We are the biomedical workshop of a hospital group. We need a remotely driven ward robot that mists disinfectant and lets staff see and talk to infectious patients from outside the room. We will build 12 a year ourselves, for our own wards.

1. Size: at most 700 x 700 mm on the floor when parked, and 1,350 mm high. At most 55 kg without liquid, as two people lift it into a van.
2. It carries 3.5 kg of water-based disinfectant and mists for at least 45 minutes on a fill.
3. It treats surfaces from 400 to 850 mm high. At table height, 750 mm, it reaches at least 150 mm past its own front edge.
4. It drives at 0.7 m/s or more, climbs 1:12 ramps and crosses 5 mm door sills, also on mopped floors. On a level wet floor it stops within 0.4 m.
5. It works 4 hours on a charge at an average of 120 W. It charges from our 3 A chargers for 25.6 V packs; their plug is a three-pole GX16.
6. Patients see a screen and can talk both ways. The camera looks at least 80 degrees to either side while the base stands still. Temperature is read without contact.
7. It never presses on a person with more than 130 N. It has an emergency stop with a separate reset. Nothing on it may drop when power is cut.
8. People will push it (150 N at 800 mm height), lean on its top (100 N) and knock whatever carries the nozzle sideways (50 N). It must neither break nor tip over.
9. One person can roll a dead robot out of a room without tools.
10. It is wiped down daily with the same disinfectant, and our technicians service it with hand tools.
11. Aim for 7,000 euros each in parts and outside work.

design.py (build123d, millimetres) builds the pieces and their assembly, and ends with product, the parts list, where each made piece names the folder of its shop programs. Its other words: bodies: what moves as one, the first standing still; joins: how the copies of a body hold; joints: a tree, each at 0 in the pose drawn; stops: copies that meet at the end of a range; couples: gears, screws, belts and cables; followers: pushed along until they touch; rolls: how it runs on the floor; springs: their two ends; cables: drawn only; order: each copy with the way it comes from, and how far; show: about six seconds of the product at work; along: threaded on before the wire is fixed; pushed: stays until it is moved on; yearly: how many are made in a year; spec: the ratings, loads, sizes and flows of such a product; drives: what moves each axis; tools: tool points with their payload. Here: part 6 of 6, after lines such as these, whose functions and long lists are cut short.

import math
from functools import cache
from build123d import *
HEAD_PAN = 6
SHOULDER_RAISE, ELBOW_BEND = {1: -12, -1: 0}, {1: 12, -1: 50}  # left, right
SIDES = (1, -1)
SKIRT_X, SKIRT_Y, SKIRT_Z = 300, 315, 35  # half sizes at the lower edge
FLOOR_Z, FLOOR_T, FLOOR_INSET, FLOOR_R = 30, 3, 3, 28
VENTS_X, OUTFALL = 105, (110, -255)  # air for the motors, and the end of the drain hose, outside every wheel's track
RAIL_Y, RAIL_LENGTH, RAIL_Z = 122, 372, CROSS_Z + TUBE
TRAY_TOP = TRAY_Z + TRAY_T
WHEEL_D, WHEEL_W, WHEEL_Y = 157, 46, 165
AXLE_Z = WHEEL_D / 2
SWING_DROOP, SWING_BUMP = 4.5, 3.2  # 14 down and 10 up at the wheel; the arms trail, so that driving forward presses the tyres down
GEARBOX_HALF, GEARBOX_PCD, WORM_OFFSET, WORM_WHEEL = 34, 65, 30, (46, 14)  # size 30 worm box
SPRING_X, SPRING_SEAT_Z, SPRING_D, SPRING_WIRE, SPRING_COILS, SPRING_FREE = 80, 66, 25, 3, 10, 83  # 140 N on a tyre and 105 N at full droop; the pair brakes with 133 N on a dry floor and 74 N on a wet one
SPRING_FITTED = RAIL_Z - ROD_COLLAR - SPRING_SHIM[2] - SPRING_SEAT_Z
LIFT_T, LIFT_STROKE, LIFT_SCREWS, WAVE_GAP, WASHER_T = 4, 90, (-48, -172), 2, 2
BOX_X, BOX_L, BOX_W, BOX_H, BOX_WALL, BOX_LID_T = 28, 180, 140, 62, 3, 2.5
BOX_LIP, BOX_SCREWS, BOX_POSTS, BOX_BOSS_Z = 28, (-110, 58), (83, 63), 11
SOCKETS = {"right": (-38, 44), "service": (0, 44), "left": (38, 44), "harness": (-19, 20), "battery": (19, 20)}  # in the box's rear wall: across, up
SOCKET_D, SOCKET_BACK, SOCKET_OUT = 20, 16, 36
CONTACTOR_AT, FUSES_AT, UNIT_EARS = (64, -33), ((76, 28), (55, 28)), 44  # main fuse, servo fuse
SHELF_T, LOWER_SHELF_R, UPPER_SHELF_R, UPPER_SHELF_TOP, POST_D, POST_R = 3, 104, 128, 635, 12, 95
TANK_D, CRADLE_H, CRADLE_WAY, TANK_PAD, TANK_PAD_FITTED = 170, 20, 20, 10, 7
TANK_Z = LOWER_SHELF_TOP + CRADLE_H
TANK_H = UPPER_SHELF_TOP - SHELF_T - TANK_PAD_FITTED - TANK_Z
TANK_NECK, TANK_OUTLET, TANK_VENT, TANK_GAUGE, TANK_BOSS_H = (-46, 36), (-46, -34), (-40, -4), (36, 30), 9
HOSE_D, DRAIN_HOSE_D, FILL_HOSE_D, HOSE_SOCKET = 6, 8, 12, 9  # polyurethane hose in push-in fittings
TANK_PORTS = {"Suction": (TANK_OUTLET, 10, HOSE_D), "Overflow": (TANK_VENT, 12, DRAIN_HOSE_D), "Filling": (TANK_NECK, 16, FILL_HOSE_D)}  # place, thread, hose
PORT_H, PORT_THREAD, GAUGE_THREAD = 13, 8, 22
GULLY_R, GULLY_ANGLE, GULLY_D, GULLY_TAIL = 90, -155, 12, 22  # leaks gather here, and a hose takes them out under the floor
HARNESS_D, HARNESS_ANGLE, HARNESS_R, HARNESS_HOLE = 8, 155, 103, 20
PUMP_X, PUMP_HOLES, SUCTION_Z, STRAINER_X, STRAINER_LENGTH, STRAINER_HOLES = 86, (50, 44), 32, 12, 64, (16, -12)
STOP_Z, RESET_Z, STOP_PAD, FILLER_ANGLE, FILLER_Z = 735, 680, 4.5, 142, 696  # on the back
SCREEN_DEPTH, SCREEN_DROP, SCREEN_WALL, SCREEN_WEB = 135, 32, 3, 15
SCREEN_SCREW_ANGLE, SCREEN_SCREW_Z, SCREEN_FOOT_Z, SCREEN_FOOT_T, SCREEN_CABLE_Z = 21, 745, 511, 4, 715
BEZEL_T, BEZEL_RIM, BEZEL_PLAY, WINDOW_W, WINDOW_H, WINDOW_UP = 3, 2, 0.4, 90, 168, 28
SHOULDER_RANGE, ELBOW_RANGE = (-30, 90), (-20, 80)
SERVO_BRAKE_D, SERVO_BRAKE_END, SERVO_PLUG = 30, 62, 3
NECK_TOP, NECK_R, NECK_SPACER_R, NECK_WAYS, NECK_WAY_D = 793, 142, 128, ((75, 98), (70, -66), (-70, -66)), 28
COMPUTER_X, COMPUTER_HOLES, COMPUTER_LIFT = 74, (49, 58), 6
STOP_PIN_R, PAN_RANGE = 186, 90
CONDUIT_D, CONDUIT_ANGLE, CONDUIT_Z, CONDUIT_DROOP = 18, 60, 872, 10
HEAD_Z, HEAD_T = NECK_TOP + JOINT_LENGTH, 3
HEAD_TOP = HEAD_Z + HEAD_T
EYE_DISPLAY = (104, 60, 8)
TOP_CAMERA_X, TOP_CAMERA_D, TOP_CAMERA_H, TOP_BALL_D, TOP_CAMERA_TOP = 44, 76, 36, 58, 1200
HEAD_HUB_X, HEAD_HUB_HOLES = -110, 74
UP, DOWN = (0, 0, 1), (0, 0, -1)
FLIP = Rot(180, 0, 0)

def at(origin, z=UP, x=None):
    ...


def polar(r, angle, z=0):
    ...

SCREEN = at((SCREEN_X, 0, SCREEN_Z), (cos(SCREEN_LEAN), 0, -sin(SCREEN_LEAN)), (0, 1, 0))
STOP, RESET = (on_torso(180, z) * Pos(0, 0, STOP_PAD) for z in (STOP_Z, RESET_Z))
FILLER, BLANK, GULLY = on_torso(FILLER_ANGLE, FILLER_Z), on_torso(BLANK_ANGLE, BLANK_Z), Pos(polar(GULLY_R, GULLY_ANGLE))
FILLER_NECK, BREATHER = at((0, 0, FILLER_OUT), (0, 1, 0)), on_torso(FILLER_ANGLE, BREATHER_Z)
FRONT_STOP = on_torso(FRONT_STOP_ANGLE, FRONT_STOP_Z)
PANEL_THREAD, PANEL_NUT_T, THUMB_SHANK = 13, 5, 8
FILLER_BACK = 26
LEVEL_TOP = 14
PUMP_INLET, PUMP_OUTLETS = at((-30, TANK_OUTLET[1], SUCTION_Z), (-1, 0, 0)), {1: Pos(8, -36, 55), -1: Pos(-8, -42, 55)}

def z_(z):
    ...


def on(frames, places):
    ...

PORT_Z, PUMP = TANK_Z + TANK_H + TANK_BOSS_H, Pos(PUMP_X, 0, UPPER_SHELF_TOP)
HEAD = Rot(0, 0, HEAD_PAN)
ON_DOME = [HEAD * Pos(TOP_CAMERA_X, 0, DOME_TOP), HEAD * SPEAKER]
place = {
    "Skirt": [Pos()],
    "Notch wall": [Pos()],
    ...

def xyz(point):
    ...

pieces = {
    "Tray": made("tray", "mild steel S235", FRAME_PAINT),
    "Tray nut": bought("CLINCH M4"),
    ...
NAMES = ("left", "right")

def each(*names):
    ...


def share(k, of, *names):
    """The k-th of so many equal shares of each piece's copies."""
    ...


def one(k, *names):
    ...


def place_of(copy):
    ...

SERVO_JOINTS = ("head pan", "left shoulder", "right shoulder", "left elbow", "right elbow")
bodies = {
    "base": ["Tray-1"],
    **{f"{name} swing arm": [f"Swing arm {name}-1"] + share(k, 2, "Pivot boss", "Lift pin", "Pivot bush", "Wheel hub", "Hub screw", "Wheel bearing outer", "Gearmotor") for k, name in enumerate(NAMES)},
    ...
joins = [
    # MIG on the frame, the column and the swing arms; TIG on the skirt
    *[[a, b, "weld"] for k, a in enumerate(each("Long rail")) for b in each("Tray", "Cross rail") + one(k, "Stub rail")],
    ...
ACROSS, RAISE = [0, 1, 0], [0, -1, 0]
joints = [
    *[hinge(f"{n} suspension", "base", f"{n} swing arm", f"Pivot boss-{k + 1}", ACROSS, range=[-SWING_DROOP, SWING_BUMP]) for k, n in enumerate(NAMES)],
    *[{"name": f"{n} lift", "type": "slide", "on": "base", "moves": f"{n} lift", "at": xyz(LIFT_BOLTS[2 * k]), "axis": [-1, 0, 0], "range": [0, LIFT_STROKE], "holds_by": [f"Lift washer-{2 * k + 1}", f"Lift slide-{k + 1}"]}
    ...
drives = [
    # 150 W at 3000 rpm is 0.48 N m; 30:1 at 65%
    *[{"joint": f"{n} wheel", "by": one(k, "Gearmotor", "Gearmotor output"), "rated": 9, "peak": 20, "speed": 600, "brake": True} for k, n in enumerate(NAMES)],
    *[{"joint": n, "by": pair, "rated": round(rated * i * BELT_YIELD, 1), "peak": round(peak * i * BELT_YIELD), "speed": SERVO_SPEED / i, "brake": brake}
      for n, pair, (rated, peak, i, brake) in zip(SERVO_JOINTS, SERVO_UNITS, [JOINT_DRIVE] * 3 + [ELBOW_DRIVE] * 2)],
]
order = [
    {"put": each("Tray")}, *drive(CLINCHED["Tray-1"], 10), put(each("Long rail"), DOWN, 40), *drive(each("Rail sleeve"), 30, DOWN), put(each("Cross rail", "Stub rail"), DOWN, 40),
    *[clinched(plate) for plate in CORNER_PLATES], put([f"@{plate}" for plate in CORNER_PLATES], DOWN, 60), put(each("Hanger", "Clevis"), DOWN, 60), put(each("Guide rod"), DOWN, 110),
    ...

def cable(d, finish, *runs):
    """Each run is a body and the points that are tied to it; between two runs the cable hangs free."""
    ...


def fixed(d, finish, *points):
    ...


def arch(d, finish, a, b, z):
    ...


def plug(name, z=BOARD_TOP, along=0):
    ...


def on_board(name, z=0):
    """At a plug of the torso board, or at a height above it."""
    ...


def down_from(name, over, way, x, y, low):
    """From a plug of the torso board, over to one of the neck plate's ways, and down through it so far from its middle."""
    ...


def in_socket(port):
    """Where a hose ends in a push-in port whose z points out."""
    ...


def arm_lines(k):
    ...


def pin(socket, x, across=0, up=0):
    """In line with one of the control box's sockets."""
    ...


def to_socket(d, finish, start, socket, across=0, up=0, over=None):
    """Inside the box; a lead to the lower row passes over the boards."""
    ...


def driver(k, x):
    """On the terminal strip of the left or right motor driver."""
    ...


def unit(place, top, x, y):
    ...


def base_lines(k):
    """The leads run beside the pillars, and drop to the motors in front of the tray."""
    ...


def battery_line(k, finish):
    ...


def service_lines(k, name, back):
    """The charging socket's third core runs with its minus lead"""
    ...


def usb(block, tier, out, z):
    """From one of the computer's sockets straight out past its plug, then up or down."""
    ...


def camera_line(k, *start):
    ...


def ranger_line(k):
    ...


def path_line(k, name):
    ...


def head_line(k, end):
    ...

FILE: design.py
# Rails
#   battery, 25.6 V, 50 A, on 4 mm2: LiFePO4 pack with its protection board, then the main fuse; feeds the contactor, the relay K1, and through F1 (5 A) the main switch; 44 A with every load at its peak
#   charger, 3 A: through the diode D1 and F1, so that the socket's pins are dead without it
#   24 V control, 1.5 A: after the main switch; feeds the gauge, the stop loop, both 5 V converters and the head's hub
#   24 V drives, 41 A peak: after the contactor (70 A); feeds both motor drivers, and the five servos through their own fuse (10 A)
#   24 V auxiliary, 3 A: after K1 and F2; feeds the wheels' brakes and the pump
#   5 V in the base, 1 A: U1 on the control board; feeds its controller, the encoders, the cliff sensors and the drivers' logic, 0.4 A in all
#   5.1 V in the torso, 4 A: U1 on the torso board; feeds computer, display and rangers by leads of their own, and U4, 3.1 A in all; the computer's USB ports give 0.5 A
#   3.3 V in the torso, 0.8 A: U4 on the torso board; feeds its chips, the path sensors and the thermometer, 0.25 A in all
#   5 V in the head, 3 A: the hub's own converter; feeds eyes, top camera and speaker, 1.4 A in all
# Loads
#   wheel motors, 8 A, 17 A peak: one H-bridge each; 2 x 2.5 mm2 from the left and right plugs; the controller reads each bridge's current, and holds the robot's push under 110 N
#   inertial sensor, U5 on the torso board: the computer takes slope and acceleration off that push, and stops at 40 N more (wet tyres slip at 74 N), or when the encoders turn and the robot doesn't;
#     sills are taken forward at 0.4 m/s, on the operator's command
#   wheel brakes (Q2), wheel encoders and four cliff sensors (controller): by the same plugs
#   stop buttons, back and front, in series: one NC contact of each in each pole of the coil of K2, which holds itself; K2 feeds the coils of the contactor and K1 (Q1) and enables the bridges; all drives stop and all brakes close
#   reset button: it alone pulls K2 in again; the controller, which saw K2 drop, keeps its outputs off until a new command; the computer refuses one if the servo rail stayed live
#   charging socket: the charger's plug bridges the third pin to minus, and the controller then keeps Q1 off
#   servos with their encoders, 0.8 A and 1.3 A at the torque limit for the larger three, 0.5 A for a stalled elbow with its brake's coil: 2 x 1.5 mm2 in the harness, then a plug each on the torso board; the elbows' cables run in the conduits
#   RS-485: the computer's serial port, through U2 and the TVS array D3 on the torso board, to the five servos and the control board, whose R12 and R13 hold the idle pair at 0.4 V
#   pump, 1.3 A: Q1 on the torso board; the level sensor stops it when the tank is empty, after 55 minutes of misting, and the speaker tells when it is full
#   rangers, level sensor and servo rail: the converter U3 on the torso board, read by the computer
#   path sensors and thermometer: a plug each on the torso board, on the computer's I2C bus
#   front camera, display and the head's hub: three of the computer's four USB ports
#     above 0.3 m/s the robot drives only forward, where the path sensor sees free floor and the front camera free room for 0.6 m; it turns on the spot at 20 degrees a second, 0.15 m/s at the skirt's corners
#   eyes, top camera and speaker: the head's hub, through the hollow pan shaft
# Each of the box's five connectors has its own pin pattern. Cable ties on the pillars, posts and brackets are left off
PLUS, MINUS, SIGNAL, HOSE = "red plastic", "black plastic", "black rubber", "#bcd2dc plastic"
SOCKET_INSIDE, PLUG_END = BOX_X - BOX_L / 2 + SOCKET_BACK, BOX_X - BOX_L / 2 - SOCKET_OUT
TERMINAL_TOP, FUSE_TOP, CONTACTOR_TOP = (TRAY_TOP + BOX_BOSS_Z + high for high in (13, 18, 26))
MOTOR_TOP, COMPUTER_TOP, HARNESS_Z = AXLE_Z + WORM_OFFSET + 31.5, NECK_TOP + COMPUTER_LIFT, TANK_Z - CRADLE_H / 2
MAIN_FUSE, SERVO_FUSE = ([unit(p, FUSE_TOP, x, y) for x, y in ((0, 12), (3, -12), (-5, -12))] for p in FUSES_AT)
CONTACTS = [unit(CONTACTOR_AT, CONTACTOR_TOP, x, y) for x, y in ((8, 8), (-6, -8), (-4, 8), (-11, 0))]  # in, out, out, coil
FILLER_TAIL, STOP_TAIL, RESET_TAIL, DISPLAY_PORT = FILLER * z_(-FILLER_BACK) * FLIP, STOP * z_(-40), RESET * z_(-24), SCREEN * Pos(0, WINDOW_UP, -SCREEN_WEB)
SUCTION_PORT, OVERFLOW_PORT, FILLING_PORT = (Pos(*port, PORT_Z + PORT_H) for port, _, _ in TANK_PORTS.values())
STRAINER_IN, STRAINER_OUT = (place["Strainer"][0] * at((s * STRAINER_LENGTH / 2, 0, SUCTION_Z), (s, 0, 0)) for s in (-1, 1))
SERVO_PLUGS = on(place["Servo"], [Pos(0, SERVO_BRAKE_END + SERVO_PLUG, 10)])
HARNESS_TOP = Vector(*NECK_WAYS[2], NECK_TOP + 6) + (-4, 0, 0)  # here its sheath ends
HATCH_FORK = Vector(-150, -10, 163)  # here the sheath of the hatch's lead ends, and is tied to the hatch
cables = [
    battery_line(0, PLUS), battery_line(1, MINUS), to_socket(4, PLUS, MAIN_FUSE[0], "battery", 2.2, over=214), to_socket(4, MINUS, driver(0, 10), "battery", -2.2, over=209),
    arch(4, PLUS, MAIN_FUSE[1], CONTACTS[0], 212), arch(4, PLUS, CONTACTS[1], driver(0, 2), 212), arch(4, PLUS, driver(0, -4), driver(1, -6), 214), arch(4, MINUS, driver(0, -10), driver(1, 1), 209),
    arch(3, PLUS, CONTACTS[2], SERVO_FUSE[1], 208), to_socket(3, PLUS, SERVO_FUSE[0], "harness", 4, over=205), to_socket(3, MINUS, driver(1, 5), "harness", -4, over=200),
    arch(2.5, PLUS, MAIN_FUSE[2], plug("battery", along=2), 200), arch(2.5, MINUS, driver(0, 6), plug("battery", along=-2), 195), arch(3, SIGNAL, plug("contactor"), CONTACTS[3], 206),
    *base_lines(0), *base_lines(1), *[line for k, end in enumerate((("switch", 24), ("charger", 18), ("gauge", 20))) for line in service_lines(k, *end)],
    # the hatch's lead hangs in a loop behind the battery, so that the hatch can be laid 400 away with its plug still in
    fixed(6, SIGNAL, pin("service", PLUG_END), pin("service", -135), (-198, 5, 140), (-235, 70, 70), (-235, -70, 70), (-195, -10, 145), (-170, -10, 163), HATCH_FORK),
    # the harness: over the box, up the column, under the tank and through the neck plate
    to_socket(4, SIGNAL, plug("harness"), "harness", over=205),
    fixed(HARNESS_D, SIGNAL, pin("harness", PLUG_END), pin("harness", PLUG_END - 27), (PLUG_END - 27, SOCKETS["harness"][0], 234), *[polar(-4, HARNESS_ANGLE, z) for z in (234, HARNESS_Z)],
          polar(HARNESS_R, HARNESS_ANGLE, HARNESS_Z), polar(HARNESS_R, HARNESS_ANGLE, 668), (HARNESS_TOP.X, HARNESS_TOP.Y, 725), HARNESS_TOP),
    *[arch(4, SIGNAL, tuple(HARNESS_TOP + (0, y, 0)), on_board(name), z) for name, y, z in (("harness", -2, 828), ("servo supply", 2, 838))],
    fixed(4, SIGNAL, on_board("head pan"), on_board("head pan", 845), (-35, 82, 845), (-35, 82, NECK_TOP + 10), SERVO_PLUGS[0] * Pos(0, 17), SERVO_PLUGS[0]),
    fixed(4, SIGNAL, *down_from("left shoulder", 849, 1, 7, 0, 768), SERVO_PLUGS[1] * Pos(94, 18), SERVO_PLUGS[1] * Pos(0, 18), SERVO_PLUGS[1]),
    fixed(4, SIGNAL, *down_from("right shoulder", 848, 2, 1, -8, 750), SERVO_PLUGS[2] * Pos(40, 18), SERVO_PLUGS[2] * Pos(0, 18), SERVO_PLUGS[2]),
    fixed(3, SIGNAL, *down_from("pump", 836, 1, -7, -3, 745), (50, 3, 705), (50, 3, 660), (PUMP_X - 19, 3, 660)),
    fixed(3, SIGNAL, *down_from("level", 840, 1, -6, 3, 752), (*TANK_GAUGE, 700), (*TANK_GAUGE, PORT_Z + LEVEL_TOP)),
    # with a loop, to lay the door aside
    *[fixed(3, SIGNAL, *down_from("buttons", z, 2, 5, y, 750), (-25, y - 25, low), (-60, 0, low), (-85, 0, low), tail * z_(-14), tail) for tail, y, z, low in ((STOP_TAIL, 2, 822, 715), (RESET_TAIL, 6, 826, 705))],
    arch(5, SIGNAL, on_board("computer"), (49.5, -21, COMPUTER_TOP + 10), 830),
    fixed(3, SIGNAL, *down_from("buttons", 818, 2, 2.5, -2, 750), (-25, -40, 700), FRONT_STOP * z_(-85), FRONT_STOP * z_(-40)),
    fixed(3, SIGNAL, *down_from("display", 832, 1, 0, -8, SCREEN_CABLE_Z), (108, -50, SCREEN_CABLE_Z), (108, -5, SCREEN_CABLE_Z), (166, -5, SCREEN_CABLE_Z), DISPLAY_PORT * Pos(-5, 0, -26), DISPLAY_PORT * Pos(-5, 0)),
    fixed(4, SIGNAL, *usb(1, 1, 51, SCREEN_CABLE_Z), (72, 50, SCREEN_CABLE_Z), (108, 0, SCREEN_CABLE_Z), (166, 0, SCREEN_CABLE_Z), DISPLAY_PORT * z_(-26), DISPLAY_PORT),
    path_line(0, "front path"), path_line(1, "rear path"), *[ranger_line(k) for k in range(4)],
    camera_line(0, *usb(0, 1, 40, 850), (130, -2, CONDUIT_Z - 4)), camera_line(1, on_board("thermometer"), on_board("thermometer", CONDUIT_Z + 4), (120, 2, CONDUIT_Z + 4)),
    # the head's USB lead and its 24 V lead lie side by side in the shaft; their JST GH plugs, 8.6 over the corners at most, go through it first
    *[cable(d, SIGNAL, ("base", *start, (0, y, 738), (0, y, 765)), ("head", (0, y, HEAD_Z), (0, y, 970), HEAD * Pos(-30, y, 970), HEAD * Pos(HEAD_HUB_X + 50, y, HEAD_TOP + 9), HEAD * Pos(HEAD_HUB_X + 25, y, HEAD_TOP + 9)))
      for d, y, start in ((4, 1.7, [*usb(1, 0, 44, 738), (70, 50, 738)]), (3, -2.7, down_from("head hub", 844, 1, 0, 8, 738)))],
    *[head_line(k, end) for k, end in enumerate([place["Eye display"][1] * z_(-EYE_DISPLAY[2]), *on(ON_DOME, [z_(-PANEL_THREAD - 2)]), place["Eye display"][0] * z_(-EYE_DISPLAY[2])])],
    *arm_lines(0), *arm_lines(1),
    fixed(FILL_HOSE_D, HOSE, in_socket(FILLER_TAIL), (*TANK_NECK, FILLER_Z + 8), in_socket(FILLING_PORT)),
    fixed(HOSE_D, HOSE, in_socket(SUCTION_PORT), (*TANK_OUTLET, UPPER_SHELF_TOP + SUCTION_Z), in_socket(STRAINER_IN)), fixed(HOSE_D, HOSE, in_socket(STRAINER_OUT), in_socket(PUMP * PUMP_INLET)),
    # the tank breathes through the hose on its overflow port; from the gully a hose runs down the waist and out under the floor
    fixed(DRAIN_HOSE_D, HOSE, in_socket(OVERFLOW_PORT), (*TANK_VENT, 680), BREATHER * z_(-45), BREATHER * z_(HOSE_SOCKET - GULLY_TAIL)),
    fixed(DRAIN_HOSE_D, HOSE, place["Gully"][0] * z_(HOSE_SOCKET - GULLY_TAIL), z_(380) * GULLY, (0, -45, 298), (0, -90, 215), (OUTFALL[0], -WHEEL_Y, 165), (*OUTFALL, 65), (*OUTFALL, FLOOR_Z - 6)),
]

product = {
    "name": "Hospital disinfection service robot",
    "yearly": 12,
    "pieces": pieces,
    "bodies": bodies,
    "joins": joins,
    "joints": joints,
    "stops": [*[{"joint": f"{n} suspension", "at": a, "between": [f"Swing arm {n}-1", f"Buffer-{2 * k + j}"]} for k, n in enumerate(NAMES) for j, a in ((1, SWING_BUMP), (2, -SWING_DROOP))],
              *[{"joint": f"{n} lift", "at": a, "between": [f"Lift slide-{k + 1}", f"Lift bush-{2 * k + 1}"]} for k, n in enumerate(NAMES) for a in (0, LIFT_STROKE)],
              *[{"joint": f"{n} shoulder", "at": a - SHOULDER_RAISE[SIDES[k]], "between": [f"Shoulder stop-{k + 1}", share(k + 1, 3, "Barrel screw")[(j + k) % 2]]} for k, n in enumerate(NAMES) for j, a in enumerate(SHOULDER_RANGE)],
              {"joint": "head pan", "at": PAN_RANGE - HEAD_PAN, "between": ["Head stop-1", "Stop pin-1"]}, {"joint": "head pan", "at": -PAN_RANGE - HEAD_PAN, "between": ["Head stop-1", "Stop pin-2"]}],
    "followers": [{"joint": f"{n} suspension", "between": one(k, "Lift pin", "Lift slide"), "pushed": True} for k, n in enumerate(NAMES)],
    "couples": [{"follows": f"{n} rotor", "drive": n, "between": [f"Small pulley-{k + 1}", large], "belt": band}
                for k, (n, large, band) in enumerate(zip(SERVO_JOINTS, each("Joint pulley", "Elbow pulley"), each("Joint belt", "Elbow belt")))],
    "springs": [{"copy": f"Spring-{k + 1}", "from": ["base", [SPRING_X, s * RAIL_Y, SPRING_SEAT_Z + SPRING_FITTED]], "to": [f"{NAMES[k]} swing arm", [SPRING_X, s * RAIL_Y, SPRING_SEAT_Z]]} for k, s in enumerate(SIDES)],
    "drives": drives,
    "rolls": {"along": [1, 0, 0], "wheels": [[f"{n} wheel", f"Tyre-{k + 1}"] for k, n in enumerate(NAMES)] + [[f"caster wheel {k}", f"Caster wheel-{k}"] for k in range(1, 5)]},
    "tools": [*[{"on": c, "at": xyz(place_of(c)), "payload_kg": 0.1} for c in each("Nozzle")], {"on": "Tank-1", "at": [0, 0, TANK_Z + TANK_H / 2], "payload_kg": 3.5}],
    "cables": cables,
    "order": order,
    "show": [
        {"move": {"roll": 500, "head pan": -HEAD_PAN, "left shoulder": 12, "left elbow": 20, "right elbow": -20}, "seconds": 1.5},
        {"move": {"head pan": 50, "left shoulder": 78, "left elbow": 40, "right shoulder": 20}, "seconds": 1.3},
        {"move": {"head pan": -60, "left shoulder": 28, "left elbow": 10, "right shoulder": 70, "right elbow": 10}, "seconds": 1.8},
        {"move": {"roll": 0, "head pan": 0, "left shoulder": 0, "left elbow": 0, "right shoulder": 0, "right elbow": 0}, "seconds": 1.6},
    ],
    "spec": {"grams": 43000, "volts": 25.6, "watts": 120, "run_hours": 4, "size": [2 * SKIRT_X, 2 * SKIRT_Y, TOP_CAMERA_TOP],
             # a hand that pushes the robot aside, leans on its head, or knocks a forearm
             "loads": [{"on": "Torso lid-1", "newtons": 150, "way": [1, 0, 0]}, {"on": "Dome-1", "newtons": 100, "way": list(DOWN)}, {"on": "Forearm-2", "newtons": 50, "way": ACROSS}],
             # the liquid is a disinfectant in water; only the hoses after the pump see the pressure
             "flows": [{"of": "water", "bar": 6, "in": [*TANK_OUTLET, TANK_Z + 10], "out": xyz(place_of(c) * z_(7)), "bore": 1} for c in each("Nozzle")]},
}
